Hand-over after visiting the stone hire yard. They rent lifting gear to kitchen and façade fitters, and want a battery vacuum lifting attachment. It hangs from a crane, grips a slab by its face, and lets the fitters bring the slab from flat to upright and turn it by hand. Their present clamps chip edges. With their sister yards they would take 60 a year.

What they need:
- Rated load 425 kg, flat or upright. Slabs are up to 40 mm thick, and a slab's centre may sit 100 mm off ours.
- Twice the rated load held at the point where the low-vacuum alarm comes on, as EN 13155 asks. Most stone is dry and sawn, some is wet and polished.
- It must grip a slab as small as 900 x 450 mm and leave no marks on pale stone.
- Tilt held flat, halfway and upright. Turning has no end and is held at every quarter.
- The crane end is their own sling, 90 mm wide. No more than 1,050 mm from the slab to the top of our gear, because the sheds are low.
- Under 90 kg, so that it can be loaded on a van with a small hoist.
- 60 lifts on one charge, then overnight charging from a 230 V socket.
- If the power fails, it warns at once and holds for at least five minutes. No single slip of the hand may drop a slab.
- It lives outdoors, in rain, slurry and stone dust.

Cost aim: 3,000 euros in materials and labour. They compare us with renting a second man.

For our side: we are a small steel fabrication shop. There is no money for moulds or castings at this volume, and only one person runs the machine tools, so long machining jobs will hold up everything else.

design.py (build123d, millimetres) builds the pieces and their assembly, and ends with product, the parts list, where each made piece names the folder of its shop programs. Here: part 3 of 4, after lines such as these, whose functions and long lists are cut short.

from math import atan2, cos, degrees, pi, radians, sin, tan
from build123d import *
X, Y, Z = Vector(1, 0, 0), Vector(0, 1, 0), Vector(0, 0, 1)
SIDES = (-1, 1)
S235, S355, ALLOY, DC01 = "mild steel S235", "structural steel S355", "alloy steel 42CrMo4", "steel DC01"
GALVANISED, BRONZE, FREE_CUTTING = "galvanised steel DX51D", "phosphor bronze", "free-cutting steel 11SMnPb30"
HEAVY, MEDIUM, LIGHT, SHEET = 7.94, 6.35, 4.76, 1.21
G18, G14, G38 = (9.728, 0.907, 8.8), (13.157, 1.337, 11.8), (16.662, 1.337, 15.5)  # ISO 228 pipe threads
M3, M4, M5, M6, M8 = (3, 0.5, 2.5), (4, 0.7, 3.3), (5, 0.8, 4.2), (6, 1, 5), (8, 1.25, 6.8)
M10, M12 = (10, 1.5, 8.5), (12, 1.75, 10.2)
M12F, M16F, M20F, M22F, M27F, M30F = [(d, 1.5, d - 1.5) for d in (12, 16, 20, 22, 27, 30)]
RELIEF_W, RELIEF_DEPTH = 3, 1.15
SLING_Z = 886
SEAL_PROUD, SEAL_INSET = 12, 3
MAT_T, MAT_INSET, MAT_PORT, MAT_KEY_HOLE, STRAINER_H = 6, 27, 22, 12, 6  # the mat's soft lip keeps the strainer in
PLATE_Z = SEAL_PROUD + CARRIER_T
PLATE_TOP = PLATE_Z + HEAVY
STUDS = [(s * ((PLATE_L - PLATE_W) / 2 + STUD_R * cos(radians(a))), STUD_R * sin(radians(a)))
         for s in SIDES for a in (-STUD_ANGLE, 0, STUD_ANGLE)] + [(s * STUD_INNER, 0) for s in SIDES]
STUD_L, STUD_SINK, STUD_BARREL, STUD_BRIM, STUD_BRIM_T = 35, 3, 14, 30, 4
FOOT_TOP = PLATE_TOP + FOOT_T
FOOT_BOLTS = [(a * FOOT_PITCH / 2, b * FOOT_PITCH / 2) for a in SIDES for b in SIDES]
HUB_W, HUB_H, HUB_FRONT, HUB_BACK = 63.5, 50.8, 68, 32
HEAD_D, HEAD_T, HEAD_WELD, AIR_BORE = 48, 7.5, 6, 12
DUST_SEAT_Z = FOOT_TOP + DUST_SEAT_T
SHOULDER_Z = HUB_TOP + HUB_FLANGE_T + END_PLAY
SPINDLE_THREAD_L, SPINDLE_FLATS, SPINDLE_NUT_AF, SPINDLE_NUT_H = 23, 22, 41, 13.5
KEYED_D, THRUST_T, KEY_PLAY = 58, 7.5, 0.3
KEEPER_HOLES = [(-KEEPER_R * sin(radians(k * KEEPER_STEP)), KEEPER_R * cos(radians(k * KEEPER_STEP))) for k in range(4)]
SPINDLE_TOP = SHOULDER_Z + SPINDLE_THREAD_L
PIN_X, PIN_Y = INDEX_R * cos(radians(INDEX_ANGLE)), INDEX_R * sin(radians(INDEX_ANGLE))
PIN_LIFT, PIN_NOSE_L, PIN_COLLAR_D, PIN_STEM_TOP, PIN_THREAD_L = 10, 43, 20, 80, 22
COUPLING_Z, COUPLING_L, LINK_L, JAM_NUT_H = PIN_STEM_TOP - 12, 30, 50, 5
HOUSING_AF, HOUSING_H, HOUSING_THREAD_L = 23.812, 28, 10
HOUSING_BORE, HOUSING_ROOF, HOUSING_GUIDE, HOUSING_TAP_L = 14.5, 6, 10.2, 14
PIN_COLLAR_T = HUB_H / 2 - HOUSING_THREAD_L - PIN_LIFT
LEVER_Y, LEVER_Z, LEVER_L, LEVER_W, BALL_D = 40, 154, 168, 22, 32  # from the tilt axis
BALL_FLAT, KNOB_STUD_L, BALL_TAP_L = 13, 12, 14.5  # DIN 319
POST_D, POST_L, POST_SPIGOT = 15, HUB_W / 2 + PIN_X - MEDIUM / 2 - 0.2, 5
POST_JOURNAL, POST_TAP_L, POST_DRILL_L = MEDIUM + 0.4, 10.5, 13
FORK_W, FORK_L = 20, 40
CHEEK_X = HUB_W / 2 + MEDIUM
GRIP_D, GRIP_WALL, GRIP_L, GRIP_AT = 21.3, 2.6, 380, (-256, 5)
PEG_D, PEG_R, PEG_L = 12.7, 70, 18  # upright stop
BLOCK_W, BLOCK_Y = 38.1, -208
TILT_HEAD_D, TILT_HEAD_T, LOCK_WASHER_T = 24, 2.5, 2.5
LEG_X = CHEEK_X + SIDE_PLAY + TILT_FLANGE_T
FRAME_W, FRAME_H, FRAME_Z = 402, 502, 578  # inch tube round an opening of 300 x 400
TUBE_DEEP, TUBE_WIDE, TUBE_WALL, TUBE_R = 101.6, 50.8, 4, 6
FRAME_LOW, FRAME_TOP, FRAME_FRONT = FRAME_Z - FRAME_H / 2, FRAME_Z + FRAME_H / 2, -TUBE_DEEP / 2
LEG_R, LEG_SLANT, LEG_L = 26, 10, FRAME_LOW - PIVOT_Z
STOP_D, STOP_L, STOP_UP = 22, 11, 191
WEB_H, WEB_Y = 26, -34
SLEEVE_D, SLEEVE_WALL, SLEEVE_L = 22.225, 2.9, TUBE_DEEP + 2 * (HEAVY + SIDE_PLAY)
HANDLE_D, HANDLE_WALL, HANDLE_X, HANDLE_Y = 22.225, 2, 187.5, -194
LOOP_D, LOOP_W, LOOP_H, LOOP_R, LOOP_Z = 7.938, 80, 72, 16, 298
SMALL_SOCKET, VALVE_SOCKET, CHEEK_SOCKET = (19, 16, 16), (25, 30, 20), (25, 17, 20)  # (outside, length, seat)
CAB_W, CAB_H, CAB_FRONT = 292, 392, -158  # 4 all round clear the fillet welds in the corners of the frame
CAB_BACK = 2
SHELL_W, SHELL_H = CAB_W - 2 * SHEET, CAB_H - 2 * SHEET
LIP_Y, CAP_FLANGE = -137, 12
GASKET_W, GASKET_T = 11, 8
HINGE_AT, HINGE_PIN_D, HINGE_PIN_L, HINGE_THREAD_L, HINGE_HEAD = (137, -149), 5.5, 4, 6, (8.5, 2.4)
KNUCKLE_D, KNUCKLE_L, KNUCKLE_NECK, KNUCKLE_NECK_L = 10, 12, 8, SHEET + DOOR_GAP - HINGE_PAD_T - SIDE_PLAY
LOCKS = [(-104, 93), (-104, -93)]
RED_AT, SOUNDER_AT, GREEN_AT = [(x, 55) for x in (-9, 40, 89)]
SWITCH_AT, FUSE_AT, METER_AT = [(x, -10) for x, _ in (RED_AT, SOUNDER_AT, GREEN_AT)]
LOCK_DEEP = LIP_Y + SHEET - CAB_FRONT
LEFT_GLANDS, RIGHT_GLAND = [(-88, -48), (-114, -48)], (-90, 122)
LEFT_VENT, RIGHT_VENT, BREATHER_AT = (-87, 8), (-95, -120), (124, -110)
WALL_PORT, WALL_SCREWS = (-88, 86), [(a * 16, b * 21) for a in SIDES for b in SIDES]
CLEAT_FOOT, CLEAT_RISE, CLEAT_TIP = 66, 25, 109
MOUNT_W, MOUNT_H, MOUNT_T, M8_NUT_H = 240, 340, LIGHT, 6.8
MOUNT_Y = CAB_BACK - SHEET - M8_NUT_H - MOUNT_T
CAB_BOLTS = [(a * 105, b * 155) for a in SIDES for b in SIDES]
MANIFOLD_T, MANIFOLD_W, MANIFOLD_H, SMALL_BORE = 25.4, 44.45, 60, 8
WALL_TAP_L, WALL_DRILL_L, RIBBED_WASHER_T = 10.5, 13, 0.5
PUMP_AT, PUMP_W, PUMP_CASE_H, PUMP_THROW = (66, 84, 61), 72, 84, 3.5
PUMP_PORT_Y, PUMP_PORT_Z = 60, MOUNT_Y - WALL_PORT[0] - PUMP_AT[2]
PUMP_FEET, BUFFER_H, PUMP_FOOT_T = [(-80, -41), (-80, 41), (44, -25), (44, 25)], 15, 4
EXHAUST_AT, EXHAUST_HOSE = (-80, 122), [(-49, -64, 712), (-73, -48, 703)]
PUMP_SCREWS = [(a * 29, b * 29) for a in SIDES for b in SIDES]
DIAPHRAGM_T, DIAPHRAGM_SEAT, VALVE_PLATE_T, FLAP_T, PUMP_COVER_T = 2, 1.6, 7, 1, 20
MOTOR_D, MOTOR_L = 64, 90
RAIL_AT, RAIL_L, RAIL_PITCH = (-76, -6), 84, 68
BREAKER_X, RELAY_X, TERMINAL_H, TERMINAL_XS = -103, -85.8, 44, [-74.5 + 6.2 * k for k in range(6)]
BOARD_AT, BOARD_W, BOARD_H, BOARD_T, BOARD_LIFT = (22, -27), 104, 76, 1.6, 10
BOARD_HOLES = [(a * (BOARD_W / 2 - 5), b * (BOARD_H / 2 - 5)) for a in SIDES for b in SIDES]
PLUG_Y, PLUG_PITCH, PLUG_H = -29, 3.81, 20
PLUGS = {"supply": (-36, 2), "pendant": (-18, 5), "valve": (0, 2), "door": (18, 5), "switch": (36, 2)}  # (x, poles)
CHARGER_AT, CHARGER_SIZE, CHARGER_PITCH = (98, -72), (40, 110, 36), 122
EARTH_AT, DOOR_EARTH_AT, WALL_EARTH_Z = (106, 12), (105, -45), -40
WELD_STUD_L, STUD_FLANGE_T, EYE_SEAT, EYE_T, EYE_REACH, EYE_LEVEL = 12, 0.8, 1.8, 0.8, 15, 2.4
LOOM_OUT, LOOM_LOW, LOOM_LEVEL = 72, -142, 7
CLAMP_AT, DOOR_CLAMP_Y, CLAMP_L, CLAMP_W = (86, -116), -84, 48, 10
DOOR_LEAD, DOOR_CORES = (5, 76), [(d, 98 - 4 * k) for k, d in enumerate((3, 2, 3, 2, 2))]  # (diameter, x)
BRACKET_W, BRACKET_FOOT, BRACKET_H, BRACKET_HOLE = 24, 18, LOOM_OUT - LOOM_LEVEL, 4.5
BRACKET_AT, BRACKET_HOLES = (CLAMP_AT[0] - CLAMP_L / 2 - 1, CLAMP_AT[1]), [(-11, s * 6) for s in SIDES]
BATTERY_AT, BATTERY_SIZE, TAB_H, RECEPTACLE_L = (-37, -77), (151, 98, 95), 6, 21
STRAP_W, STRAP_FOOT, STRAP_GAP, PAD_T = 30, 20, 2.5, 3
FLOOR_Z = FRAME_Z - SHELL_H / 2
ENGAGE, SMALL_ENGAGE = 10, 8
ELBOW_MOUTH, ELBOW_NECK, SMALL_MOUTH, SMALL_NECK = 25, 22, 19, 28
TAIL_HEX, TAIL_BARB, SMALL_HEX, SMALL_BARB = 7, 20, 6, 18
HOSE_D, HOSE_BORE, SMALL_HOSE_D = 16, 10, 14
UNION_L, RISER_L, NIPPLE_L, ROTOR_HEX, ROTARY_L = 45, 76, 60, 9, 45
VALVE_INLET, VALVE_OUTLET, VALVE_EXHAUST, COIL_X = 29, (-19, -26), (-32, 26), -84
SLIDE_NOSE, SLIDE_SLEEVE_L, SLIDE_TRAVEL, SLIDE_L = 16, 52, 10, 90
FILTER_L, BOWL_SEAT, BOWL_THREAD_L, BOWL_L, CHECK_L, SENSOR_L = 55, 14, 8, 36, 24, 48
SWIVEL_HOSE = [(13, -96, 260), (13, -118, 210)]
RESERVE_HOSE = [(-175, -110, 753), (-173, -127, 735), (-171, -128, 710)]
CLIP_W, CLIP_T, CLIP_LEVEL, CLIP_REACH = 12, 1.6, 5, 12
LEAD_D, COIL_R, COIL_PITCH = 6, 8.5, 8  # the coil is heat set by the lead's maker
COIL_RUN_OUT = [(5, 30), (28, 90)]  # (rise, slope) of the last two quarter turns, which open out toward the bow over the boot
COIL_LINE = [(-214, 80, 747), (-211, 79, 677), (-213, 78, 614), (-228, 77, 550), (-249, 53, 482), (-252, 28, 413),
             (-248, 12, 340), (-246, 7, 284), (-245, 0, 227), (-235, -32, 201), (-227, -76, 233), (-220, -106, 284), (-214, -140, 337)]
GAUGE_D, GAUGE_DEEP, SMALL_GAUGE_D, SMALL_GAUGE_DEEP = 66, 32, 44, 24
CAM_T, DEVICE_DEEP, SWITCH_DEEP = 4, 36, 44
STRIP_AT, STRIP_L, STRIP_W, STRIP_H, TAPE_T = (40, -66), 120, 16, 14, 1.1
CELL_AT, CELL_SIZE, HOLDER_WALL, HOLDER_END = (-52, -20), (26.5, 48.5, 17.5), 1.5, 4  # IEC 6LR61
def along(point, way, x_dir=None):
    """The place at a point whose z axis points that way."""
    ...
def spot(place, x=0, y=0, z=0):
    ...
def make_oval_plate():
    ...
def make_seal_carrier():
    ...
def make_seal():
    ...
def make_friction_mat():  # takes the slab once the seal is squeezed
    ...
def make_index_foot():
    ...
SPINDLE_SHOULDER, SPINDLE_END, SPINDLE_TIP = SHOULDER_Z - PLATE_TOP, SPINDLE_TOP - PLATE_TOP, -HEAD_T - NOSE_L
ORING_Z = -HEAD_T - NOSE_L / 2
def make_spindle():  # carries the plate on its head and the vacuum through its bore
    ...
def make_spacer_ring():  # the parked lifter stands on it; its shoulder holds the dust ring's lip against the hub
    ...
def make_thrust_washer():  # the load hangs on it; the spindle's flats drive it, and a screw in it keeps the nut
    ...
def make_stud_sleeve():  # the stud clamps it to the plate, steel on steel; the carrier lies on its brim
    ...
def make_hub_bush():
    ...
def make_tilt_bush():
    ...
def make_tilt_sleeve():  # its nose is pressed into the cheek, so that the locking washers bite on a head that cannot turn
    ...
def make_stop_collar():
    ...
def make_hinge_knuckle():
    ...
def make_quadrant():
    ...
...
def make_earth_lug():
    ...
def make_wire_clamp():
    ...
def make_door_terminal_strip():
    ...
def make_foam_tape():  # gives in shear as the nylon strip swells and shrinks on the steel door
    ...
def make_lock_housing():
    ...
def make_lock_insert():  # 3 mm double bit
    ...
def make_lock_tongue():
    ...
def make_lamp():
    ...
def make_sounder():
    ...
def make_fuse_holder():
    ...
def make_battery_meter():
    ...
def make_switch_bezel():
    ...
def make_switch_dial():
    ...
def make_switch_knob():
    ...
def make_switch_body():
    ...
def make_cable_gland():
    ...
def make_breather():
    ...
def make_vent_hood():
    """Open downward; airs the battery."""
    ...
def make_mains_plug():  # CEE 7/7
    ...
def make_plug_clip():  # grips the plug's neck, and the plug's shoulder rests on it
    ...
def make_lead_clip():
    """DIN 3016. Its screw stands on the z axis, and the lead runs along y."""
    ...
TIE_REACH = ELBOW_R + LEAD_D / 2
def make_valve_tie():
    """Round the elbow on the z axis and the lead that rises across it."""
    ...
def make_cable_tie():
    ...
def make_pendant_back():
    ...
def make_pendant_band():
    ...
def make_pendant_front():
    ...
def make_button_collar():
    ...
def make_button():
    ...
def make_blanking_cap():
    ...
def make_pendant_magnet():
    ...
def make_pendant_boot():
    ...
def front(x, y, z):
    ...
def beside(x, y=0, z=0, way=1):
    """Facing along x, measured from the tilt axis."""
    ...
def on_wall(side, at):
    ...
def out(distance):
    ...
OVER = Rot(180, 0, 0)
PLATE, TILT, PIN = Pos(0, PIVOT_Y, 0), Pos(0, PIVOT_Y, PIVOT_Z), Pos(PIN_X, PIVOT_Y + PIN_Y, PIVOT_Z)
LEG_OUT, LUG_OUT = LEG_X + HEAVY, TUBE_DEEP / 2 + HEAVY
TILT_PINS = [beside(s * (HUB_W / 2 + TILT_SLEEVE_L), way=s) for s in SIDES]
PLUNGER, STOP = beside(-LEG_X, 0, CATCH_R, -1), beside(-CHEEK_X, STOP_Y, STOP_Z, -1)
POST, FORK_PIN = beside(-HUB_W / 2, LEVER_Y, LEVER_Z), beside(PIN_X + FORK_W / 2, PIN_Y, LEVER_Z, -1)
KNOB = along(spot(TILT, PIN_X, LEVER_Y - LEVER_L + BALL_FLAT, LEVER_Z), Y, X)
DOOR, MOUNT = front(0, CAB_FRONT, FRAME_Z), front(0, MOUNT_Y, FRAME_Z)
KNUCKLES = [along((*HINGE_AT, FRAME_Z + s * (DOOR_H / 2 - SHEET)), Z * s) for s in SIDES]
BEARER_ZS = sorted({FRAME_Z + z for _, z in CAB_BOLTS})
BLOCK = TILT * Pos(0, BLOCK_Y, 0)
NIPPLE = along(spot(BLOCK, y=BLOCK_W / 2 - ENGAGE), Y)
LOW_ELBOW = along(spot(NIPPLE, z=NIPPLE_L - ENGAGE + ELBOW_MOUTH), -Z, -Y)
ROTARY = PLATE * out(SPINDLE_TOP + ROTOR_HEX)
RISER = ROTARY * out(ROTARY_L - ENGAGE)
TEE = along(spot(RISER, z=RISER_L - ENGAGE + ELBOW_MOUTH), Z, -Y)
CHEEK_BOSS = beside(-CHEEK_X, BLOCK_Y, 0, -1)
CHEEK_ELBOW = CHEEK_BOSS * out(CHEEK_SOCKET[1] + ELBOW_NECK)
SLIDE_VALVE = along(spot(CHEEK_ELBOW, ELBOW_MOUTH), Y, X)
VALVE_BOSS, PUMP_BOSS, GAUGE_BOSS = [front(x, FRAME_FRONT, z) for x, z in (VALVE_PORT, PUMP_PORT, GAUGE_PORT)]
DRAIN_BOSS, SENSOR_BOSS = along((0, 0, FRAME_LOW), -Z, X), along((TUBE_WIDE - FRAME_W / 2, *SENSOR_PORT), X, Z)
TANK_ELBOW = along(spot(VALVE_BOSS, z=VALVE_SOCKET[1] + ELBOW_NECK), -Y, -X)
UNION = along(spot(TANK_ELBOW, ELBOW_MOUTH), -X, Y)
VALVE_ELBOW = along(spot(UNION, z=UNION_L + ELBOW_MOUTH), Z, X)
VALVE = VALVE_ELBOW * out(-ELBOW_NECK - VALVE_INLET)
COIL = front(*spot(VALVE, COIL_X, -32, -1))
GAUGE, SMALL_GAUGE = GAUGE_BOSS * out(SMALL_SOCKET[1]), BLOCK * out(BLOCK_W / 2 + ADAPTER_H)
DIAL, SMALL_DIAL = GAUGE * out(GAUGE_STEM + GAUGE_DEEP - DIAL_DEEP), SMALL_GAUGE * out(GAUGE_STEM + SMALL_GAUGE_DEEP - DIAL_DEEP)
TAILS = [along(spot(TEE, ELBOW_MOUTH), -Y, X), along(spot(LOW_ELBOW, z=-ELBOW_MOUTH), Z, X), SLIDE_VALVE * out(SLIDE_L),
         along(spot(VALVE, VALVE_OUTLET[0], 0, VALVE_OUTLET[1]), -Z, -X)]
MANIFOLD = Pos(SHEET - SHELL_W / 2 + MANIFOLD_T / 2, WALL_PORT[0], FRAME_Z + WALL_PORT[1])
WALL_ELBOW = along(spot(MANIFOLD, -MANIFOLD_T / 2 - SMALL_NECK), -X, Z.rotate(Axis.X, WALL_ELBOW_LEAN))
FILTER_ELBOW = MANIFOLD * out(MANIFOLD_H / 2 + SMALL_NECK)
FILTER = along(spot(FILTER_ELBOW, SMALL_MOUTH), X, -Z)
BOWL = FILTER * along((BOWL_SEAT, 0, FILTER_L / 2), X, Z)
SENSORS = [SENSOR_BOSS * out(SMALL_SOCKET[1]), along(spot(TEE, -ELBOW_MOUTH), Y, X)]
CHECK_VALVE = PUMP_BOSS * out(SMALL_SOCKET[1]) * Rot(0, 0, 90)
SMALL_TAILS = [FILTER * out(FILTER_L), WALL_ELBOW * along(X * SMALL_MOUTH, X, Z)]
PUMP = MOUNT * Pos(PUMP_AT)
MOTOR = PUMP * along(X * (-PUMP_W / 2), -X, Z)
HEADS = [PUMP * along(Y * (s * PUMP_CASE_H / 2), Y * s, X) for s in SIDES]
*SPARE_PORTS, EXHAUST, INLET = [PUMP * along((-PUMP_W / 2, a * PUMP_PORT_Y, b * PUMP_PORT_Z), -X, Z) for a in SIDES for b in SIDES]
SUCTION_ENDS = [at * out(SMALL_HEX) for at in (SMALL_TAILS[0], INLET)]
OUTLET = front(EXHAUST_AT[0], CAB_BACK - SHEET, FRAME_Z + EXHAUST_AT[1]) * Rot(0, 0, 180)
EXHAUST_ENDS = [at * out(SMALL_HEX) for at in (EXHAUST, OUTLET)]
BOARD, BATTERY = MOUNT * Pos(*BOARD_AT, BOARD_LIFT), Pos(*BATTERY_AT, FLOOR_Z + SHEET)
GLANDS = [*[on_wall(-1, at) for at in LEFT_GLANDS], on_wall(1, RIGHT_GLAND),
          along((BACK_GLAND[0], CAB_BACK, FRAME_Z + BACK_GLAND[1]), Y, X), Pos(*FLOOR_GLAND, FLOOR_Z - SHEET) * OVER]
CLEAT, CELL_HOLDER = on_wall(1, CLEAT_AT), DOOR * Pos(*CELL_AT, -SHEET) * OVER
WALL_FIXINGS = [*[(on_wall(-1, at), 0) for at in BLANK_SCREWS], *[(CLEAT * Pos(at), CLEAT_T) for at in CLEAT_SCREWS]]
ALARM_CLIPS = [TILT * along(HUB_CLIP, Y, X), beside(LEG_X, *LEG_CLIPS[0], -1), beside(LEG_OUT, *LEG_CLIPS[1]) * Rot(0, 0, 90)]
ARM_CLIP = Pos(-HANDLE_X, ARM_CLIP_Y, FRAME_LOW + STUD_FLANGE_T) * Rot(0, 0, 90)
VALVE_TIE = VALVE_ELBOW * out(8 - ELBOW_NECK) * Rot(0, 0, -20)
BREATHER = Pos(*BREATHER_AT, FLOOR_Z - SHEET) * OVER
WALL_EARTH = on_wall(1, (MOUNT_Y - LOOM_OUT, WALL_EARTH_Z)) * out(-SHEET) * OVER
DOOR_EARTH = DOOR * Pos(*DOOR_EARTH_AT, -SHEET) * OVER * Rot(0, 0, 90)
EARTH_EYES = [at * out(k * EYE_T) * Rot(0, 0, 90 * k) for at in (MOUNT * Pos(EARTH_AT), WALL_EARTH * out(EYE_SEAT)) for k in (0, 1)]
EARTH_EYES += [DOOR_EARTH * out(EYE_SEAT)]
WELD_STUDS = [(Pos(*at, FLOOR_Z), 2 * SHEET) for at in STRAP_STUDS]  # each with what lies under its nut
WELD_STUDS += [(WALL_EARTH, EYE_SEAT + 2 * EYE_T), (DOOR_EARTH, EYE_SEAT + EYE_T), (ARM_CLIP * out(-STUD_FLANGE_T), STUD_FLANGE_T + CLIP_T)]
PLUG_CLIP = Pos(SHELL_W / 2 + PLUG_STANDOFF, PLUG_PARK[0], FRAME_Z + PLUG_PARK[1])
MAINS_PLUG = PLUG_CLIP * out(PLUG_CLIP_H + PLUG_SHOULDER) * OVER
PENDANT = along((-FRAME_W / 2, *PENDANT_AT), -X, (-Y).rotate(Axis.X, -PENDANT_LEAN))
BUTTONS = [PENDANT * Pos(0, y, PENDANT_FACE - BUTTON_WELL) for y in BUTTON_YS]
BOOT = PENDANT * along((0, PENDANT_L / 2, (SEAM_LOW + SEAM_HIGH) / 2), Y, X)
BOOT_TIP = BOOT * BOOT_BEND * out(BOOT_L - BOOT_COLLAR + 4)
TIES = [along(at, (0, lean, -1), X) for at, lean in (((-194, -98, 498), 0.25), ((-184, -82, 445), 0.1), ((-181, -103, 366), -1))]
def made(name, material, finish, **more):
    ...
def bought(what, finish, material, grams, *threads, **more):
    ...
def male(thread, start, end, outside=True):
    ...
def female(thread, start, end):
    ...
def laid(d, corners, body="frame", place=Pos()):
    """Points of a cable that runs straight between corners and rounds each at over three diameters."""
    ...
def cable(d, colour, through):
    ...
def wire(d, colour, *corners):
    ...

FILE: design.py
def panel_wiring():
    """Corners are (right, up, out) from the middle of the mounting plate."""
    battery, charge, run, control, minus, minus_2 = TERMINAL_XS
    top, foot = RAIL_AT[1] + 24, RAIL_AT[1] - 24
    high, low = RAIL_AT[1] + 40, RAIL_AT[1] - 40
    tab_x, tab_y = BATTERY_AT[0] + BATTERY_TABS[0][0], BATTERY.position.Z + BATTERY_SIZE[2] + RECEPTACLE_L - FRAME_Z
    plus_out, minus_out = [MOUNT_Y - BATTERY_AT[1] - y for _, y in BATTERY_TABS]
    motor_x, charger_x = PUMP_AT[0] - PUMP_W / 2 - MOTOR_L, CHARGER_AT[0] - CHARGER_SIZE[0] / 2
    gland_x, gland_y, gland_out = spot(MOUNT.inverse() * GLANDS[3], z=-8)
    plug_y, plug_out = BOARD_AT[1] + PLUG_Y, BOARD_LIFT + BOARD_T + PLUG_H
    supply = [BOARD_AT[0] + PLUGS["supply"][0] + s * PLUG_PITCH / 2 for s in SIDES]
    return [
        wire(3, "red", (tab_x, tab_y, plus_out), (tab_x, -59, plus_out), (BREAKER_X, -59, 36), (BREAKER_X, low, 36)),
        wire(3, "black", (tab_x, tab_y, minus_out), (tab_x, -66, minus_out), (minus_2, -66, 12), (minus_2, foot, 12)),
        wire(3, "red", (BREAKER_X, high, 42), (BREAKER_X, 46, 42), (battery, 46, 42), (battery, top, 28)),
        wire(3, "red", (run, top, 10), (run, 50, 10), (RELAY_X, 50, 10), (RELAY_X, high, 10)),
        wire(3, "red", (RELAY_X, high, 32), (RELAY_X, 72, 40), (motor_x, 72, 40)),
        wire(3, "black", (motor_x, 64, 50), (-70, 64, 50), (-70, 42, 50), (minus_2, 42, 30), (minus_2, top, 30)),
        wire(2, "black", (minus, top, 8), (minus, top + 12, 8), (minus_2, top + 12, 22), (minus_2, top, 22)),
        wire(2, "blue", (gland_x - 1.5, gland_y, gland_out), (gland_x - 1.5, gland_y, 22), (RELAY_X + 4, high, 22)),
        wire(2, "blue", (gland_x + 1.5, gland_y, gland_out), (gland_x + 1.5, gland_y, 18), (control, 50, 18), (control, top, 18)),
        wire(2, "black", (RELAY_X, low, 8), (RELAY_X, -56, 8), (minus, -56, 8), (minus, foot, 8)),
        *[wire(2, colour, (charger_x, y, 31), (x, y, 31), (x, foot, 31)) for colour, x, y in (("red", charge, -42), ("black", minus_2, -38))],
        *[wire(2, colour, (x, foot, 20), (x, y, 20), (x, y, level), (pole, plug_y, level), (pole, plug_y, plug_out))
          for colour, x, y, level, pole in zip(("red", "black"), (control, minus), (-54, -48), (44, 48), supply)],
    ]


def through_clip(clip):
    return spot(clip, CLIP_REACH, 0, CLIP_LEVEL)


def switch_leads():
    """The pump switch's lead enters the back wall. The alarm switch's leaves the bracket beside the tilt axis, and climbs the right leg."""
    start, gland = spot(SENSORS[0], z=SENSOR_L), GLANDS[3]
    pump = laid(LEAD_D, [start, start + X * 26, spot(gland, z=49), spot(gland, z=-8)])
    local = TILT.inverse()
    start, floor = spot(local * SENSORS[1], z=SENSOR_L), spot(local * GLANDS[4])
    hub, inner, outer = [through_clip(local * clip) for clip in ALARM_CLIPS]
    plug = spot(local * BOARD, PLUGS["switch"][0], PLUG_Y, BOARD_T + PLUG_H)
    on_bracket = [start, start + Y * 31, hub + (-39, 0, 46), hub + (-39, 0, -25.5), hub - Z * 25.5, hub + Z * (CLIP_W / 2)]
    on_frame = [inner - Z * (CLIP_W / 2), inner + Z * 12, (inner.X, LEG_R + 5, 198), (outer.X, LEG_R + 5, 215), outer + Y * 36, outer - Y * 24,
                (floor.X, floor.Y, LEG_L + 3), floor + Z * 30, (floor.X, plug.Y - 24, plug.Z), plug - Y * 24, plug]
    return [cable(LEAD_D, "black", pump), cable(LEAD_D, "black", laid(LEAD_D, on_bracket, "bracket", TILT) + laid(LEAD_D, on_frame, "frame", TILT))]


def across_hinge(d, colour, start, *corners):
    """Down the door, through a hanging loop that lets the door open, and up in front of the mounting plate."""
    inside = laid(d, [(start.X, LOOM_LOW, LOOM_OUT), *corners], "frame", MOUNT)
    clamp, near = [spot(DOOR, start.X, y, -SHEET - LOOM_LEVEL) for y in (DOOR_CLAMP_Y + CLAMP_W / 2, LOOM_LOW)]
    far = inside[0][1]
    bottom = (near + far) / 2 - Z * (far - near).length / 2
    return cable(d, colour, [*[["door", at, -Z] for at in (start, clamp, near)], ["frame", bottom, Y], *inside])


def door_wiring():
    """Each device is wired to the strip; from there five cores go to terminals 1 to 5, and a five-core lead to the board."""
    back, level, edge = -DEVICE_DEEP, -SHEET - LOOM_LEVEL, STRIP_AT[1] + STRIP_W / 2
    wires = []
    for (x, y), lane, colour in ((RED_AT, 23, "red"), (SOUNDER_AT, 55, "white"), (GREEN_AT, 68, "green")):
        for s, shade in zip(SIDES, (colour, "black")):
            corners = [(x + 4 * s, y, back), (x + 4 * s, y, back - 9), (lane + 2 * s, y - 32, back - 9), (lane + 2 * s, y - 32, level),
                       (lane + 2 * s, edge, level)]
            wires.append(cable(2, shade, laid(2, corners, "door", DOOR)))
    for (x, y), deep, d, poles in ((SWITCH_AT, -SHEET - SWITCH_DEEP, 3, (-6, 4, 14)), (FUSE_AT, back, 2, (-3, 3)), (METER_AT, back, 2, (-4, 6))):
        for pole in poles:
            corners = [(x + pole, y, deep), (x + pole, y, deep - 10), (x + pole, edge + 14, deep - 10), (x + pole, edge + 14, level),
                       (x + pole, edge, level)]
            wires.append(cable(d, "red", laid(d, corners, "door", DOOR)))
    for s, colour in zip(SIDES, ("red", "black")):
        x, y = CELL_AT[0] + 6 * s, STRIP_AT[1] + 3 * s
        corners = [(x, CELL_AT[1] - CELL_SIZE[1] / 2 - HOLDER_END, level), (x, y, level), (STRIP_AT[0] - STRIP_L / 2, y, level)]
        wires.append(cable(2, colour, laid(2, corners, "door", DOOR)))
    plug = (BOARD_AT[0] + PLUGS["door"][0], BOARD_AT[1] + PLUG_Y, BOARD_LIFT + BOARD_T + PLUG_H)
    below = STRIP_AT[1] - STRIP_W / 2
    d, x = DOOR_LEAD
    wires.append(across_hinge(d, "grey", spot(DOOR, x, below, level), (x, plug[1], LOOM_OUT), (*plug[:2], LOOM_OUT), plug))
    for k, ((d, x), colour) in enumerate(zip(DOOR_CORES, ("red", "orange", "red", "blue", "black"))):
        row, pole = RAIL_AT[1] + 6 - 3 * k, TERMINAL_XS[k]
        wires.append(across_hinge(d, colour, spot(DOOR, x, below, level), (x, row, LOOM_OUT), (pole, row, LOOM_OUT), (pole, row, TERMINAL_H)))
    return wires


def coiled_lead():
    """Points and directions, four to a turn, round the hanging line; the coil runs out straight and bows over into the pendant's boot."""
    line = Edge.make_spline([Vector(p) for p in reversed(COIL_LINE)])
    wound = line.length - COIL_RUN_OUT[-1][0]
    steps, coil_slope = 4 * round(wound / COIL_PITCH) + 1, degrees(atan2(COIL_PITCH, 2 * pi * COIL_R))
    stations = [(wound * k / steps, coil_slope) for k in range(steps + 1)] + [(wound + rise, slope) for rise, slope in COIL_RUN_OUT]
    points = []
    for k, (run, slope) in enumerate(stations, 1):
        middle, way = line @ (run / line.length), line % (run / line.length)
        across = (X - way * way.dot(X)).normalized().rotate(Axis((0, 0, 0), way), 90 * k)
        points.append((middle + across * COIL_R, way.cross(across) * cos(radians(slope)) + way * sin(radians(slope))))
    end, tip, up = points[-1][0], spot(BOOT_TIP), Plane(BOOT_TIP).z_dir
    centre, spoke = (end + tip) / 2, (end - tip) / 2  # the bow keeps a radius of three diameters
    axis = Axis((0, 0, 0), spoke.cross(up))
    bow = [(centre + spoke.rotate(axis, angle), up.rotate(axis, angle)) for angle in (45, 90, 135)]
    return [*points, *bow, (tip, -up), (spot(BOOT_TIP, z=-20), -up)]


def outer_leads():
    """From the board through the left glands and three ties to the valve's plug and the pendant's coiled lead."""
    plug_y, plug_out = BOARD_AT[1] + PLUG_Y, BOARD_LIFT + BOARD_T + PLUG_H
    clip = through_clip(ARM_CLIP)
    to_valve = [((-170, -136, 349), (0.7, -1, -0.5)), ((-144, -147, 335), (1, 0, -0.3)), ((-108, -124, 325), (1, 0.6, 0)),
                *[(spot(VALVE_TIE, 5 * s, -TIE_REACH, 3 * s), Plane(VALVE_TIE).x_dir * 5 + Z * 3) for s in SIDES],
                ((-52, -142, 339), (0.1, -1, -0.6)), ((-86, -173, 303), (-1, -0.3, -0.4)), (spot(COIL, 36, 0, 41), -X)]
    to_pendant = [((-169, -113, 350), (1, -0.6, -0.4)), ((-162, -132, 340), (-0.3, -1, -0.5)),
                  *[(clip - X * (s * CLIP_W / 2), -X) for s in SIDES], *coiled_lead()]
    leads = []
    for name, colour, (y, z), side, rest in zip(("pendant", "valve"), ("black", "light grey"), LEFT_GLANDS, SIDES, (to_pendant, to_valve)):
        x, level = BOARD_AT[0] + PLUGS[name][0], MOUNT_Y - y
        lane = 82 + 5 * side
        corners = [(x, plug_y, plug_out), (x, plug_y, lane), (-50, z - 4, lane), (-105, z, level), (-SHELL_W / 2 - 25, z, level)]
        tied = [["frame", spot(tie, y=side * LEAD_D / 2), Plane(tie).z_dir] for tie in TIES]
        free = [["frame", Vector(at), Vector(way).normalized()] for at, way in rest]
        leads.append(cable(LEAD_D, colour, [*laid(LEAD_D, corners, "frame", MOUNT), *tied, *free]))
    return leads


def mains_wiring():
    """The cord is wound on the cleat; behind its gland live and neutral go to the charger, earth to its screw."""
    x, y, z = spot(on_wall(1, RIGHT_GLAND), z=-8)
    plug, half = spot(MAINS_PLUG, z=58), 3.25 * LEAD_D
    hank = [(x, y, z), (196, y, z), spot(CLEAT, -half, -40, 3 * LEAD_D)]
    for layer in (2.7 * LEAD_D, 1.6 * LEAD_D):
        reach = CLEAT_FOOT + layer + 1.5 * LEAD_D
        hank += [spot(CLEAT, a * half, b * reach, layer) for a, b in ((-1, -1), (1, -1), (1, 1), (-1, 1))]
    last = spot(CLEAT, -half, LEAD_D - CLEAT_TIP, 0.55 * LEAD_D)
    hank += [last, (plug.X, plug.Y, last.Z), plug]
    up, level, charger_top = z - FRAME_Z, MOUNT_Y - y, CHARGER_AT[1] + CHARGER_SIZE[1] / 2
    cores = [wire(2, colour, (x, up, level + 2 * s), (126, up, level + 2 * s), (126, 30, level + 2 * s), (CHARGER_AT[0] + 4 * s, 0, 18),
                  (CHARGER_AT[0] + 4 * s, charger_top, 18)) for s, colour in zip(SIDES, ("brown", "blue"))]
    cord_eye, plate_eye, wall_eye, strap_eye = [tuple(spot(MOUNT.inverse() * at, EYE_REACH, 0, EYE_LEVEL)) for at in EARTH_EYES[:4]]
    earth = [wire(2, "green", (x, up - 2, level), (129, up - 2, level), (132, EARTH_AT[1], level), (132, *cord_eye[1:]), cord_eye),
             wire(2, "green", plate_eye, (plate_eye[0], 42, plate_eye[2]), (wall_eye[0], 42, plate_eye[2]), (*wall_eye[:2], plate_eye[2]), wall_eye),
             across_hinge(2, "green", spot(EARTH_EYES[4], EYE_REACH, 0, EYE_LEVEL), (DOOR_EARTH_AT[0], -105, LOOM_OUT),
                          (strap_eye[0], -72, LOOM_OUT), strap_eye)]
    return [cable(LEAD_D, "black", laid(LEAD_D, hank)), *cores, *earth]

if __name__ == "__main__":
    rim_stud, lock_nut_8, washer_8, nut_8 = make_rim_stud(), nut(8, M8_NUT_H, 2.4), washer(8.4, 16, 1.6), nut(8, M8_NUT_H)
    foot_bolt, cabinet_bolt, tilt_screw = hex_bolt(8, 20), hex_bolt(8, 30), cap_screw(12, 35, 18, 10)
    stud_sleeve, lock_washer, washer_16 = make_stud_sleeve(), washer(13, 19.5, LOCK_WASHER_T), washer(17, 30, 3)
    lead_clip, clip_screw, wall_screw, wall_nut = make_lead_clip(), hex_bolt(5, 8), pan_screw(4, 12), nut(4, 3.2, 1.8)
    weld_stud, stud_nut, earth_lug, jam_nut = make_weld_stud(), nut(5, 4.7, 1.5), make_earth_lug(), nut(10, JAM_NUT_H)
    screw_3, screw_4, head_screw, screw_5 = [pan_screw(*s) for s in ((3, 6), (4, 8), (4, 35), (5, 8))]
    hub_bush, tilt_bush, tilt_sleeve, small_boss = make_hub_bush(), make_tilt_bush(), make_tilt_sleeve(), make_small_boss()
    lug, handle_tube, handle_arm, side_loop = make_lug(), make_handle_tube(), make_handle_arm(), make_side_loop()
    bearer, sill, knuckle, receptacle = make_cabinet_bearer(), make_cabinet_sill(), make_hinge_knuckle(), make_battery_receptacle()
    street_elbow, small_elbow = make_street_elbow(), make_small_elbow()
    tail, clip, small_clip = hose_tail(G38, ENGAGE, 19, TAIL_HEX, HOSE_BORE, TAIL_BARB), hose_clip(HOSE_D), hose_clip(SMALL_HOSE_D)
    small_tail, pump_tail = [hose_tail(t, SMALL_ENGAGE, flats, SMALL_HEX, SMALL_BORE, SMALL_BARB) for t, flats in ((G14, 17), (G18, 13))]
    hose_ends, small_ends = [at * out(TAIL_HEX) for at in TAILS], [at * out(SMALL_HEX) for at in (CHECK_VALVE, SMALL_TAILS[1])]
    swivel_hose = hose(HOSE_D, HOSE_BORE, *hose_ends[:2], TAIL_BARB, SWIVEL_HOSE)
    reserve_hose = hose(SMALL_HOSE_D, SMALL_BORE, *small_ends, SMALL_BARB, RESERVE_HOSE)
    suction_hose = washer(SMALL_BORE, SMALL_HOSE_D, (spot(SUCTION_ENDS[1]) - spot(SUCTION_ENDS[0])).length)
    diaphragm, valve_plate, flap_sheet, pump_head = washer(6, 64, DIAPHRAGM_T), make_pump_valve_plate(), make_pump_flap_sheet(), make_pump_head()
    port_plug, buffer, vacuum_switch, spacer = screw_plug(G18, 13), make_rubber_buffer(), make_vacuum_switch(), make_board_spacer()
    terminal, plug_2, plug_5 = rail_device(6, 48, 36, 16, TERMINAL_H), board_plug(2), board_plug(5)
    hinge_screw, lock_housing, lock_insert, lock_tongue = make_hinge_screw(), make_lock_housing(), make_lock_insert(), make_lock_tongue()
    lamp, panel_nut, gland, gland_nut = make_lamp(), nut(22, 5, flats=27), make_cable_gland(), nut(16, 5, flats=22)
    wire_clamp, washer_5 = make_wire_clamp(), washer(5.3, 10, EYE_SEAT - STUD_FLANGE_T)
    ribbed_washer = washer(4.3, 7, RIBBED_WASHER_T)  # keeps the preload of a screw that clamps only the thin wall
    hood, tie, collar, button = make_vent_hood(), make_cable_tie(), make_button_collar(), make_button()

    assembly = Compound(children=[
        PLATE * out(PLATE_Z) * make_oval_plate(),  # Oval plate-1
        PLATE * out(SEAL_PROUD) * make_seal_carrier(),  # Seal carrier-1
        PLATE * make_seal(),  # Seal-1
        PLATE * out(SEAL_PROUD - MAT_T) * make_friction_mat(),  # Friction mat-1
        PLATE * out(PLATE_TOP + SPINDLE_TIP - STRAINER_H) * make_strainer(),  # Strainer-1
        *[PLATE * Pos(*at, SEAL_PROUD + STUD_SINK + STUD_BRIM_T) * stud_sleeve for at in STUDS],  # Stud sleeve
        *[PLATE * Pos(*at, SEAL_PROUD + STUD_SINK) * OVER * rim_stud for at in STUDS],  # Rim stud
        *[PLATE * Pos(*at, PLATE_TOP) * lock_nut_8 for at in STUDS],  # Rim nut
        PLATE * out(PLATE_TOP) * make_index_foot(),  # Index foot-1
        *[PLATE * Pos(*at, FOOT_TOP) * washer_8 for at in FOOT_BOLTS],  # Washer M8
        *[PLATE * Pos(*at, FOOT_TOP + 1.6) * foot_bolt for at in FOOT_BOLTS],  # Foot bolt
        PLATE * out(PLATE_TOP) * make_spindle(),  # Spindle-1
        PLATE * out(PLATE_TOP + ORING_Z) * make_spindle_o_ring(),  # Spindle O-ring-1
        PLATE * out(DUST_SEAT_Z) * make_spacer_ring(),  # Spacer ring-1
        PLATE * out(DUST_SEAT_Z) * make_dust_ring(),  # Dust ring-1
        PLATE * out(SHOULDER_Z) * make_thrust_washer(),  # Thrust washer-1
        PLATE * out(SHOULDER_Z + THRUST_T) * nut(M27F[0], SPINDLE_NUT_H, flats=SPINDLE_NUT_AF),  # Spindle nut-1
        PLATE * Pos(*KEEPER_HOLES[0], SHOULDER_Z + THRUST_T) * cap_screw(4, 6, 7, 3),  # Keeper screw-1
        PLATE * out(SPINDLE_TOP) * make_rotary_stem(),  # Rotary union stem-1

        TILT * make_hub(),  # Hub-1
        beside(-CHEEK_X) * make_quadrant(),  # Quadrant-1
        beside(HUB_W / 2) * make_right_cheek(),  # Right cheek-1
        BLOCK * make_cross_block(),  # Cross block-1
        CHEEK_BOSS * make_cheek_boss(),  # Cheek boss-1
        beside(-GRIP_L / 2, *GRIP_AT) * make_grip_tube(),  # Grip tube-1
        POST * make_lever_post(),  # Lever post-1
        *[TILT * along(Z * (s * HUB_H / 2), Z * -s) * hub_bush for s in SIDES],  # Hub bush
        PIN * make_turn_pin(),  # Turn pin-1
        PIN * out(PIN_COLLAR_T) * make_turn_spring(),  # Turn spring-1
        PIN * out(HUB_H / 2) * Rot(0, 0, 30) * make_spring_housing(),  # Pin housing-1
        PIN * out(COUPLING_Z) * nut(10, COUPLING_L, flats=17),  # Coupling nut-1
        PIN * out(PIN_STEM_TOP + 2 + LINK_L) * threaded_rod(M10, LINK_L),  # Link rod-1
        *[PIN * out(z) * jam_nut for z in (COUPLING_Z - JAM_NUT_H, COUPLING_Z + COUPLING_L, LEVER_Z - FORK_L - JAM_NUT_H)],  # Fork nut
        PIN * out(LEVER_Z) * make_fork_head(),  # Fork head-1
        FORK_PIN * make_fork_pin(),  # Fork pin-1
        FORK_PIN * out(FORK_W + 0.12) * make_fork_clip(),  # Fork clip-1
        beside(PIN_X - MEDIUM / 2, LEVER_Y, LEVER_Z) * make_turn_lever(),  # Turn lever-1
        KNOB * threaded_rod(M8, KNOB_STUD_L),  # Knob stud-1
        KNOB * make_ball_knob(),  # Ball knob-1
        POST * out(POST_L + POST_JOURNAL) * washer(6.4, 18, 1.6),  # Lever washer-1
        POST * out(POST_L + POST_JOURNAL + 1.6) * cap_screw(6, 10, 10, 5),  # Lever screw-1
        STOP * make_stop_collar(),  # Stop collar-1
        STOP * out(-MEDIUM) * OVER * hex_bolt(12, 35),  # Stop bolt-1
        STOP * out(STOP_L) * nut(12, 10.8, 3.6),  # Stop nut-1
        *[at * OVER * tilt_sleeve for at in TILT_PINS],  # Tilt sleeve
        *[at * out(TILT_HEAD_T) * lock_washer for at in TILT_PINS],  # Lock washer
        *[at * out(TILT_HEAD_T + LOCK_WASHER_T) * tilt_screw for at in TILT_PINS],  # Tilt screw

        Pos(0, 0, FRAME_LOW + TUBE_WIDE / 2) * Rot(0, 180, 0) * make_bottom_tube(),  # Bottom tube-1
        Pos((TUBE_WIDE - FRAME_W) / 2, 0, FRAME_Z) * Rot(0, -90, 0) * make_left_tube(),  # Left tube-1
        Pos((FRAME_W - TUBE_WIDE) / 2, 0, FRAME_Z) * Rot(0, 90, 0) * make_right_tube(),  # Right tube-1
        Pos(0, 0, FRAME_TOP - TUBE_WIDE / 2) * make_top_tube(),  # Top tube-1
        *[at * small_boss for at in (PUMP_BOSS, GAUGE_BOSS, DRAIN_BOSS, SENSOR_BOSS)],  # Small boss
        VALVE_BOSS * make_valve_boss(),  # Valve boss-1
        beside(-LEG_OUT) * make_left_leg(),  # Left leg-1
        beside(LEG_X) * make_right_leg(),  # Right leg-1
        front(0, WEB_Y, FRAME_LOW) * make_leg_web(),  # Leg web-1
        beside(LEG_OUT, 0, PEG_R, -1) * make_stop_peg(),  # Stop peg-1
        *[front(0, y, SLING_Z) * lug for y in (FRAME_FRONT, LUG_OUT)],  # Lug
        *[Pos(s * HANDLE_X, HANDLE_Y, z) * handle_arm for z in (FRAME_LOW - MEDIUM, FRAME_TOP) for s in SIDES],  # Handle arm
        *[Pos(s * HANDLE_X, HANDLE_Y, FRAME_LOW) * handle_tube for s in SIDES],  # Handle tube
        *[Pos(s * (FRAME_W + LOOP_D) / 2, 0, LOOP_Z) * side_loop for s in SIDES],  # Side loop
        *[front(0, CAB_BACK + LIGHT, z) * bearer for z in BEARER_ZS],  # Cabinet bearer
        *[beside(s * LEG_X, way=s) * tilt_bush for s in SIDES],  # Tilt bush
        front(0, SLEEVE_L / 2, SLING_Z) * make_sling_sleeve(),  # Sling sleeve-1
        along((0, SLEEVE_L / 2 + 3, SLING_Z), Y, X) * hex_bolt(16, 150),  # Sling bolt-1
        *[along((0, s * SLEEVE_L / 2, SLING_Z), Y * s) * washer_16 for s in SIDES],  # Washer M16
        front(0, -SLEEVE_L / 2 - 3, SLING_Z) * nut(16, 14.8, 4.8),  # Sling nut-1
        PLUNGER * make_plunger_body(),  # Plunger body-1
        PLUNGER * make_plunger_pin(),  # Plunger pin-1
        PLUNGER * out(PLUNGER_SEAT) * tube(11, 1, PLUNGER_ROOF - PLUNGER_SEAT),  # Plunger spring-1
        PLUNGER * out(PLUNGER_L) * make_plunger_knob(),  # Plunger knob-1
        PLUNGER * out(HEAVY) * nut(20, 10),  # Plunger nut-1

        ROTARY * make_rotary_housing(),  # Rotary union housing-1
        RISER * washer(AIR_BORE, G38[0], RISER_L),  # Riser-1
        NIPPLE * washer(AIR_BORE, G38[0], NIPPLE_L),  # Nipple-1
        TEE * make_riser_tee(),  # Riser tee-1
        LOW_ELBOW * make_elbow(),  # Elbow-1
        *[at * street_elbow for at in (CHEEK_ELBOW, TANK_ELBOW, VALVE_ELBOW)],  # Street elbow
        *[at * tail for at in TAILS],  # Hose tail
        *[at * clip for at in hose_ends],  # Hose clip
        swivel_hose,  # Swivel hose-1
        SLIDE_VALVE * make_slide_valve_body(),  # Slide valve body-1
        SLIDE_VALVE * out(SLIDE_NOSE) * make_slide_valve_sleeve(),  # Slide valve sleeve-1
        BLOCK * out(BLOCK_W / 2) * make_gauge_adapter(),  # Gauge adapter-1
        SMALL_GAUGE * gauge_case(SMALL_GAUGE_D, SMALL_GAUGE_DEEP, G18),  # Plate gauge case-1
        SMALL_DIAL * gauge_dial(SMALL_GAUGE_D),  # Plate gauge dial-1
        SMALL_DIAL * out(1) * Rot(0, 0, -45) * gauge_needle(SMALL_GAUGE_D),  # Plate gauge needle-1
        SMALL_DIAL * out(2.6) * gauge_window(SMALL_GAUGE_D),  # Plate gauge window-1
        GAUGE * gauge_case(GAUGE_D, GAUGE_DEEP, G14),  # Reserve gauge case-1
        DIAL * gauge_dial(GAUGE_D),  # Reserve gauge dial-1
        DIAL * out(1) * Rot(0, 0, -45) * gauge_needle(GAUGE_D),  # Reserve gauge needle-1
        DIAL * out(2.6) * gauge_window(GAUGE_D),  # Reserve gauge window-1
        UNION * make_pipe_union(),  # Pipe union-1
        VALVE * make_solenoid_valve(),  # Solenoid valve-1
        COIL * make_valve_coil(),  # Valve coil-1
        COIL * out(28) * make_valve_plug(),  # Valve plug-1
        COIL * out(53) * pan_screw(3, 30),  # Valve plug screw-1
        VALVE * Pos(VALVE_EXHAUST[0], 0, VALVE_EXHAUST[1]) * silencer(G14, 18),  # Valve silencer-1
        DRAIN_BOSS * out(SMALL_SOCKET[1]) * screw_plug(G14, 17),  # Drain screw-1
        CHECK_VALVE * make_check_valve(),  # Check valve-1
        *[at * small_elbow for at in (WALL_ELBOW, FILTER_ELBOW)],  # Small elbow
        *[at * small_tail for at in SMALL_TAILS],  # Small hose tail
        *[at * small_clip for at in small_ends + SUCTION_ENDS + EXHAUST_ENDS],  # Small hose clip
        reserve_hose,  # Reserve hose-1

        Pos(0, 0, FRAME_Z) * make_cabinet_shell(),  # Cabinet shell-1
        Pos(0, 0, FRAME_Z + CAB_H / 2) * make_cabinet_roof(),  # Cabinet roof-1
        Pos(0, 0, FRAME_Z - CAB_H / 2) * make_cabinet_floor(),  # Cabinet floor-1
        *[Pos(0, LIP_Y, FRAME_Z) * Rot(0, a, 0) * out(-SHELL_H / 2) * sill for a in (0, 180)],  # Cabinet sill
        Pos(*HINGE_AT, FLOOR_Z) * make_hinge_pad(),  # Hinge pad-1
        Pos(*HINGE_AT, FLOOR_Z + SHELL_H) * make_upper_hinge_pad(),  # Upper hinge pad-1
        CLEAT * make_cord_cleat(),  # Cord cleat-1
        *[at * out(under) * wall_screw for at, under in WALL_FIXINGS],  # Wall screw
        *[at * out(-SHEET) * OVER * wall_nut for at, _ in WALL_FIXINGS],  # Wall nut
        *[along((x, CAB_BACK + LIGHT, FRAME_Z + z), Y, X) * cabinet_bolt for x, z in CAB_BOLTS],  # Cabinet bolt
        *[MOUNT * Pos(*at, -MOUNT_T - M8_NUT_H) * nut_8 for at in CAB_BOLTS],  # Cabinet nut
        *[MOUNT * Pos(at) * lock_nut_8 for at in CAB_BOLTS],  # Mounting nut
        *[on_wall(s, at) * hood for s, at in zip(SIDES, (LEFT_VENT, RIGHT_VENT))],  # Vent hood
        *[at * gland for at in GLANDS],  # Cable gland
        *[at * out(-SHEET - 5) * gland_nut for at in (*GLANDS, BREATHER)],  # Gland nut
        BREATHER * make_breather(),  # Breather-1
        PLUG_CLIP * make_plug_clip(),  # Parking clip-1
        MAINS_PLUG * make_mains_plug(),  # Mains plug-1
        *[at * tie for at in TIES],  # Cable tie
        VALVE_TIE * make_valve_tie(),  # Valve tie-1
        *[at * lead_clip for at in (*ALARM_CLIPS, ARM_CLIP)],  # Lead clip
        *[at * out(CLIP_T) * clip_screw for at in ALARM_CLIPS],  # Clip screw

        MOUNT * make_mounting_plate(),  # Mounting plate-1
        MOUNT * Pos(RAIL_AT) * make_din_rail(),  # DIN rail-1
        *[MOUNT * Pos(*at, 1) * screw_4 for at in RAIL_SCREWS],  # Screw M4
        MOUNT * Pos(BREAKER_X, RAIL_AT[1]) * rail_device(17.8, 80, 50, 45, 66, 6),  # Circuit breaker-1
        MOUNT * Pos(RELAY_X, RAIL_AT[1]) * rail_device(15.8, 80, 38, 30, 64),  # Pump relay-1
        *[MOUNT * Pos(x, RAIL_AT[1]) * terminal for x in TERMINAL_XS],  # Terminal
        MOUNT * Pos(CHARGER_AT) * make_charger(),  # Charger-1
        *[MOUNT * Pos(*at, 3) * screw_4 for at in CHARGER_SCREWS],  # Screw M4
        *[at * earth_lug for at in EARTH_EYES],  # Earth terminal
        MOUNT * Pos(*EARTH_AT, 2 * EYE_T) * screw_5,  # Earth screw-1
        MOUNT * Pos(BRACKET_AT) * make_loom_bracket(),  # Loom bracket-1
        *[MOUNT * Pos(*at, SHEET) * screw_4 for at in BRACKET_SCREWS],  # Bracket screw
        *[at * wire_clamp for at in (MOUNT * Pos(*CLAMP_AT, BRACKET_H), DOOR * Pos(CLAMP_AT[0], DOOR_CLAMP_Y, -SHEET) * OVER)],  # Wire clamp
        *[MOUNT * Pos(at) * spacer for at in BOARD_POSTS],  # Board spacer
        BOARD * make_control_board(),  # Control board-1
        *[BOARD * Pos(*at, BOARD_T) * screw_3 for at in BOARD_HOLES],  # Board screw
        *[BOARD * Pos(x, PLUG_Y, BOARD_T) * plug_2 for x, poles in PLUGS.values() if poles == 2],  # Two-pole connector
        *[BOARD * Pos(x, PLUG_Y, BOARD_T) * plug_5 for x, poles in PLUGS.values() if poles == 5],  # Five-pole connector
        MANIFOLD * make_wall_manifold(),  # Wall manifold-1
        *[on_wall(-1, WALL_PORT) * Pos(at) * ribbed_washer for at in WALL_SCREWS],  # Lock washer M4
        *[on_wall(-1, WALL_PORT) * Pos(*at, RIBBED_WASHER_T) * screw_4 for at in WALL_SCREWS],  # Screw M4
        *[at * vacuum_switch for at in SENSORS],  # Vacuum switch
        FILTER * make_filter_head(),  # Filter head-1
        BOWL * make_filter_element(),  # Filter element-1
        BOWL * make_filter_bowl(),  # Filter bowl-1
        SUCTION_ENDS[0] * suction_hose,  # Suction hose-1
        *[MOUNT * Pos(at) * buffer for at in BUFFERS],  # Rubber buffer
        *[MOUNT * Pos(*at, BUFFER_H + PUMP_FOOT_T) * screw_4 for at in BUFFERS],  # Screw M4
        PUMP * make_pump_crankcase(),  # Pump crankcase-1
        MOTOR * make_pump_motor(),  # Pump motor-1
        MOTOR * make_pump_rotor(),  # Pump rotor-1
        PUMP * make_pump_rod(),  # Pump rod-1
        *[at * out(-DIAPHRAGM_T) * diaphragm for at in HEADS],  # Pump diaphragm
        *[at * valve_plate for at in HEADS],  # Pump valve plate
        *[at * out(VALVE_PLATE_T) * flap_sheet for at in HEADS],  # Pump flap sheet
        *[at * out(VALVE_PLATE_T + FLAP_T) * pump_head for at in HEADS],  # Pump head
        *[at * Pos(*p, VALVE_PLATE_T + FLAP_T + PUMP_COVER_T) * head_screw for at in HEADS for p in PUMP_SCREWS],  # Head screw
        *[at * port_plug for at in SPARE_PORTS],  # Port screw
        INLET * pump_tail,  # Inlet tail-1
        *[at * pump_tail for at in (EXHAUST, OUTLET)],  # Exhaust tail
        hose(SMALL_HOSE_D, SMALL_BORE, *EXHAUST_ENDS, SMALL_BARB, EXHAUST_HOSE),  # Exhaust hose-1
        OUTLET * out(-SHEET) * OVER * make_exhaust_silencer(),  # Exhaust silencer-1
        BATTERY * out(-SHEET) * make_battery_tray(),  # Battery tray-1
        BATTERY * make_battery(),  # Battery-1
        *[BATTERY * Pos(*at, BATTERY_SIZE[2]) * receptacle for at in BATTERY_TABS],  # Push-on terminal
        BATTERY * out(STRAP_H - PAD_T) * make_battery_pad(),  # Battery pad-1
        BATTERY * make_battery_strap(),  # Battery strap-1
        *[at * weld_stud for at, _ in WELD_STUDS],  # Weld stud
        *[at * out(STUD_FLANGE_T) * washer_5 for at in (WALL_EARTH, DOOR_EARTH)],  # Washer M5
        *[at * out(stack) * stud_nut for at, stack in WELD_STUDS],  # Stud nut

        DOOR * make_door(),  # Door-1
        *[at * knuckle for at in KNUCKLES],  # Hinge knuckle
        *[at * out(KNUCKLE_NECK_L) * hinge_screw for at in KNUCKLES],  # Hinge screw
        DOOR * out(-SHEET - GASKET_T) * make_door_gasket(),  # Door gasket-1
        *[DOOR * Pos(at) * lock_housing for at in LOCKS],  # Lock housing
        *[DOOR * Pos(at) * lock_insert for at in LOCKS],  # Lock insert
        *[DOOR * Pos(*at, -LOCK_DEEP - CAM_T) * lock_tongue for at in LOCKS],  # Lock tongue
        *[DOOR * Pos(*at, -LOCK_DEEP - CAM_T) * OVER * screw_5 for at in LOCKS],  # Lock screw
        DOOR * Pos(RED_AT) * lamp,  # Red lamp-1
        DOOR * Pos(SOUNDER_AT) * make_sounder(),  # Sounder-1
        DOOR * Pos(GREEN_AT) * lamp,  # Green lamp-1
        *[DOOR * Pos(*at, -SHEET - 5) * panel_nut for at in (*LOCKS, RED_AT, SOUNDER_AT, GREEN_AT)],  # Panel nut
        DOOR * Pos(SWITCH_AT) * make_switch_bezel(),  # Switch bezel-1
        DOOR * Pos(*SWITCH_AT, 6) * make_switch_dial(),  # Switch dial-1
        DOOR * Pos(SWITCH_AT) * make_switch_knob(),  # Switch knob-1
        DOOR * Pos(*SWITCH_AT, -SHEET) * OVER * make_switch_body(),  # Cam switch-1
        DOOR * Pos(FUSE_AT) * make_fuse_holder(),  # Fuse holder-1

        DOOR * Pos(*FUSE_AT, -SHEET - 4) * nut(12, 4, flats=15),  # Holder nut-1
        DOOR * Pos(METER_AT) * make_battery_meter(),  # Charge meter-1
        DOOR * Pos(*STRIP_AT, -SHEET) * OVER * make_foam_tape(),  # Foam tape-1
        DOOR * Pos(*STRIP_AT, -SHEET - TAPE_T) * OVER * make_door_terminal_strip(),  # Terminal strip-1
        CELL_HOLDER * make_cell_holder(),  # Cell holder-1
        CELL_HOLDER * out(HOLDER_WALL) * make_backup_cell(),  # Backup cell-1

        PENDANT * make_pendant_magnet(),  # Pendant magnet-1
        PENDANT * make_pendant_back(),  # Pendant back-1
        PENDANT * make_pendant_band(),  # Pendant band-1
        PENDANT * make_pendant_front(),  # Pendant front-1
        *[BUTTONS[k] * collar for k in (0, 1, 3)],  # Button collar
        *[BUTTONS[k] * button for k in (0, 3)],  # Red button
        BUTTONS[1] * button,  # Green button-1
        BUTTONS[2] * make_blanking_cap(),  # Blanking cap-1
        BOOT * make_pendant_boot(),  # Pendant boot-1
    ])

    BLUE, GREY, ZINC, BLACK, RUBBER = "#0868d0 paint", "#d8d5ca paint", "zinc steel", "black plastic", "black rubber"
    PALE, YELLOW, RED, GREEN = "#e2e0d6 plastic", "#fbd20a plastic", "#e0202a plastic", "#10a060 plastic"
    PUMP_UNIT = "DC motor 12 V 90 W with twin-head diaphragm vacuum pump, 4 m3/h at 3000 rpm"
    PLUNGER_UNIT = "index plunger M20x1.5 with 12 mm hardened pin"
    VALVE_UNIT = "3/2 solenoid vacuum valve G3/8, bistable, switched by pulses of either polarity, 12 V 8 W"
    PENDANT_UNIT = "pendant station with three sunk push buttons and coiled five-core lead"
    LOCK_UNIT, SWITCH_UNIT = "quarter-turn cabinet lock, double bit", "cam switch 1-0-2, 20 A, with detents"
    ROTARY_UNIT, SLIDE_UNIT = "rotary union G3/8", "3/2 hand slide valve G3/8 with detent and bayonet safety lock"
    SMALL_GAUGE_UNIT, GAUGE_UNIT = "vacuum gauge 40 mm G1/8", "vacuum gauge 63 mm G1/4"
    mouth, small_mouth = female(G38, X * ELBOW_MOUTH, X * 13), female(G14, X * SMALL_MOUTH, X * 9)
    stub_38, stub_14, stub_18 = male(G38, 0, -ENGAGE), male(G14, 0, -SMALL_ENGAGE), male(G18, 0, -SMALL_ENGAGE)
    head_ports = [Vector(-PUMP_W / 2, s * PUMP_PORT_Z, PUMP_PORT_H) for s in SIDES]
    head_taps = [female(M4, (x, s * PUMP_CASE_H / 2, z), (x, s * (PUMP_CASE_H / 2 - 10), z)) for s in SIDES for x, z in PUMP_SCREWS]

    pieces = {
        **made("Oval plate", S355, BLUE), **made("Seal carrier", "PVC", "#2a2826 plastic"), **made("Seal", "foam", RUBBER),
        **made("Friction mat", "rubber EPDM", RUBBER), **made("Index foot", S355, ZINC), **made("Spindle", S355, ZINC),
        **made("Spacer ring", ALLOY, "blackened steel"), **made("Thrust washer", ALLOY, "blackened steel"),
        **made("Hub", S355, BLUE, threads=[female(M22F, (PIN_X, PIN_Y, HUB_H / 2), (PIN_X, PIN_Y, HUB_H / 2 - HOUSING_TAP_L))]),
        **made("Quadrant", S355, BLUE), **made("Right cheek", S355, BLUE), **made("Cross block", S235, BLUE),
        **made("Cheek boss", S235, BLUE), **made("Grip tube", S235, BLUE), **made("Lever post", S235, BLUE),
        **made("Hub bush", BRONZE, "bronze"), **made("Tilt bush", BRONZE, "bronze"), **made("Tilt sleeve", ALLOY, "blackened steel"),
        **made("Turn pin", ALLOY, ZINC, threads=[male(M10, PIN_STEM_TOP, PIN_STEM_TOP - PIN_THREAD_L)]),
        **made("Turn spring", "spring steel", "steel"),
        **made("Pin housing", FREE_CUTTING, ZINC, threads=[male(M22F, -RELIEF_W, -HOUSING_THREAD_L)]),
        **made("Turn lever", "stainless steel 304", "stainless steel"), **made("Stop collar", S235, "blackened steel"),
        **made("Bottom tube", S355, BLUE), **made("Left tube", S355, BLUE), **made("Right tube", S355, BLUE), **made("Top tube", S355, BLUE),
        **made("Small boss", S235, BLUE), **made("Valve boss", S235, BLUE), **made("Left leg", S355, BLUE), **made("Right leg", S355, BLUE),
        **made("Leg web", S355, BLUE), **made("Stop peg", S235, BLUE), **made("Lug", S355, BLUE), **made("Handle arm", S355, BLUE),
        **made("Handle tube", S235, BLUE), **made("Side loop", S235, BLUE), **made("Cabinet bearer", S355, BLUE),
        **made("Sling sleeve", ALLOY, ZINC), **made("Cabinet shell", DC01, GREY), **made("Cabinet roof", DC01, GREY),
        **made("Cabinet floor", DC01, GREY), **made("Cabinet sill", DC01, GREY), **made("Door", DC01, GREY),
        **made("Hinge knuckle", S235, GREY), **made("Hinge pad", S235, GREY), **made("Upper hinge pad", S235, GREY),
        **made("Door gasket", "foam", RUBBER), **made("Mounting plate", S235, ZINC),
        **made("Battery tray", GALVANISED, ZINC), **made("Battery strap", GALVANISED, ZINC), **made("Battery pad", "rubber EPDM", RUBBER),
        **made("Loom bracket", GALVANISED, ZINC), **made("Cord cleat", "aluminium 5052-H32", "aluminium"), **made("Stud sleeve", FREE_CUTTING, ZINC),
        **made("Wall manifold", "aluminium 6061-T6", "aluminium"), **made("Control board", "FR4", "green plastic"),

        **{name: {"bought": size} for name, size in {
            "Rim stud": "ISO10642 M8x35", "Washer M8": "ISO7089 M8", "Rim nut": "ISO7040 M8", "Foot bolt": "ISO4017 M8x20",
            "Spindle O-ring": "ORING 21x2.5", "Link rod": "ROD M10x50", "Fork nut": "ISO4035 M10", "Fork clip": "DIN6799 8",
            "Lever screw": "ISO4762 M6x10", "Stop bolt": "ISO4017 M12x35", "Stop nut": "ISO7040 M12", "Keeper screw": "ISO4762 M4x6",
            "Tilt screw": "ISO4762 M12x35", "Sling bolt": "ISO4017 M16x150", "Washer M16": "ISO7089 M16", "Sling nut": "ISO7040 M16",
            "Valve plug screw": "ISO7045 M3x30", "Cabinet bolt": "ISO4017 M8x30", "Cabinet nut": "ISO4032 M8", "Screw M4": "ISO7045 M4x8",
            "Earth screw": "ISO7045 M5x8", "Board screw": "ISO7045 M3x6", "Head screw": "ISO7045 M4x35", "Mounting nut": "ISO7040 M8",
            "Wall screw": "ISO7045 M4x12", "Wall nut": "ISO10511 M4", "Clip screw": "ISO4017 M5x8",
            "Bracket screw": "ISO7045 M4x8", "Washer M5": "ISO7089 M5", "Stud nut": "ISO7040 M5", "Lock screw": "ISO7045 M5x8"}.items()},
        "Plunger nut": {"bought": "ISO4035 M20x1.5", "finish": "blackened steel"},
        "Lever washer": bought("large washer ISO 7093 M6", ZINC, "steel", 3),
        "Dust ring": bought("V-ring V-50A", RUBBER, "rubber NBR", 4),
        "Spindle nut": bought("thin hexagon nut DIN 439 M27x1.5", ZINC, "steel", 90, female(M27F, 0, SPINDLE_NUT_H)),
        "Strainer": bought("push-in suction cup strainer 25 with stainless gauze", BLACK, "PP", 2),
        "Coupling nut": bought("coupling nut DIN 6334 M10", ZINC, "steel", 40, female(M10, 0, COUPLING_L)),
        "Fork head": bought("fork head DIN 71752 G10x20", ZINC, "steel", 72, female(M10, -FORK_L, -20)),
        "Fork pin": bought("grooved clevis pin 10 x 23", ZINC, "steel", 16),
        "Ball knob": bought("ball knob DIN 319 32 M8 with steel bush", BLACK, "bakelite", 26, female(M8, 0, -BALL_TAP_L)),
        "Knob stud": bought("threaded stud M8x12 A2-70", "stainless steel", "stainless steel 304", 4, male(M8, 0, -KNOB_STUD_L)),
        "Lock washer": bought("wedge-locking washer pair M12", ZINC, "steel", 3),
        "Lock washer M4": bought("ribbed conical lock washer M4, 4.3 x 7 x 0.5", ZINC, "spring steel", 0.1),
        "Weld stud": bought("weld stud ISO 13918 PT M5x12", "copper", "steel", 1.5, male(M5, 1.5, WELD_STUD_L)),
        "Hinge screw": bought("shoulder screw DIN 923 M4x4 A2", "stainless steel", "stainless steel", 2, male(M4, 0, -HINGE_THREAD_L)),
        "Plunger body": bought(PLUNGER_UNIT, "blackened steel", "steel", 95, male(M20F, 0, PLUNGER_THREAD_L)),
        "Plunger pin": bought(PLUNGER_UNIT, "blackened steel", "steel", 38),
        "Plunger spring": bought(PLUNGER_UNIT, "steel", "spring steel", 2),
        "Plunger knob": bought(PLUNGER_UNIT, BLACK, "PA6", 12),

        "Rotary union stem": bought(ROTARY_UNIT, "steel", "steel", 55, stub_38),
        "Rotary union housing": bought(ROTARY_UNIT, "nickel", "brass", 170, female(G38, ROTARY_L, ROTARY_L - ENGAGE - 2)),
        "Riser": bought("barrel nipple 3/8 x 76", ZINC, "steel", 62, male(G38, 0, 13), male(G38, RISER_L, RISER_L - 13)),
        "Nipple": bought("barrel nipple 3/8 x 60", ZINC, "steel", 48, male(G38, 0, 13), male(G38, NIPPLE_L, NIPPLE_L - 13)),
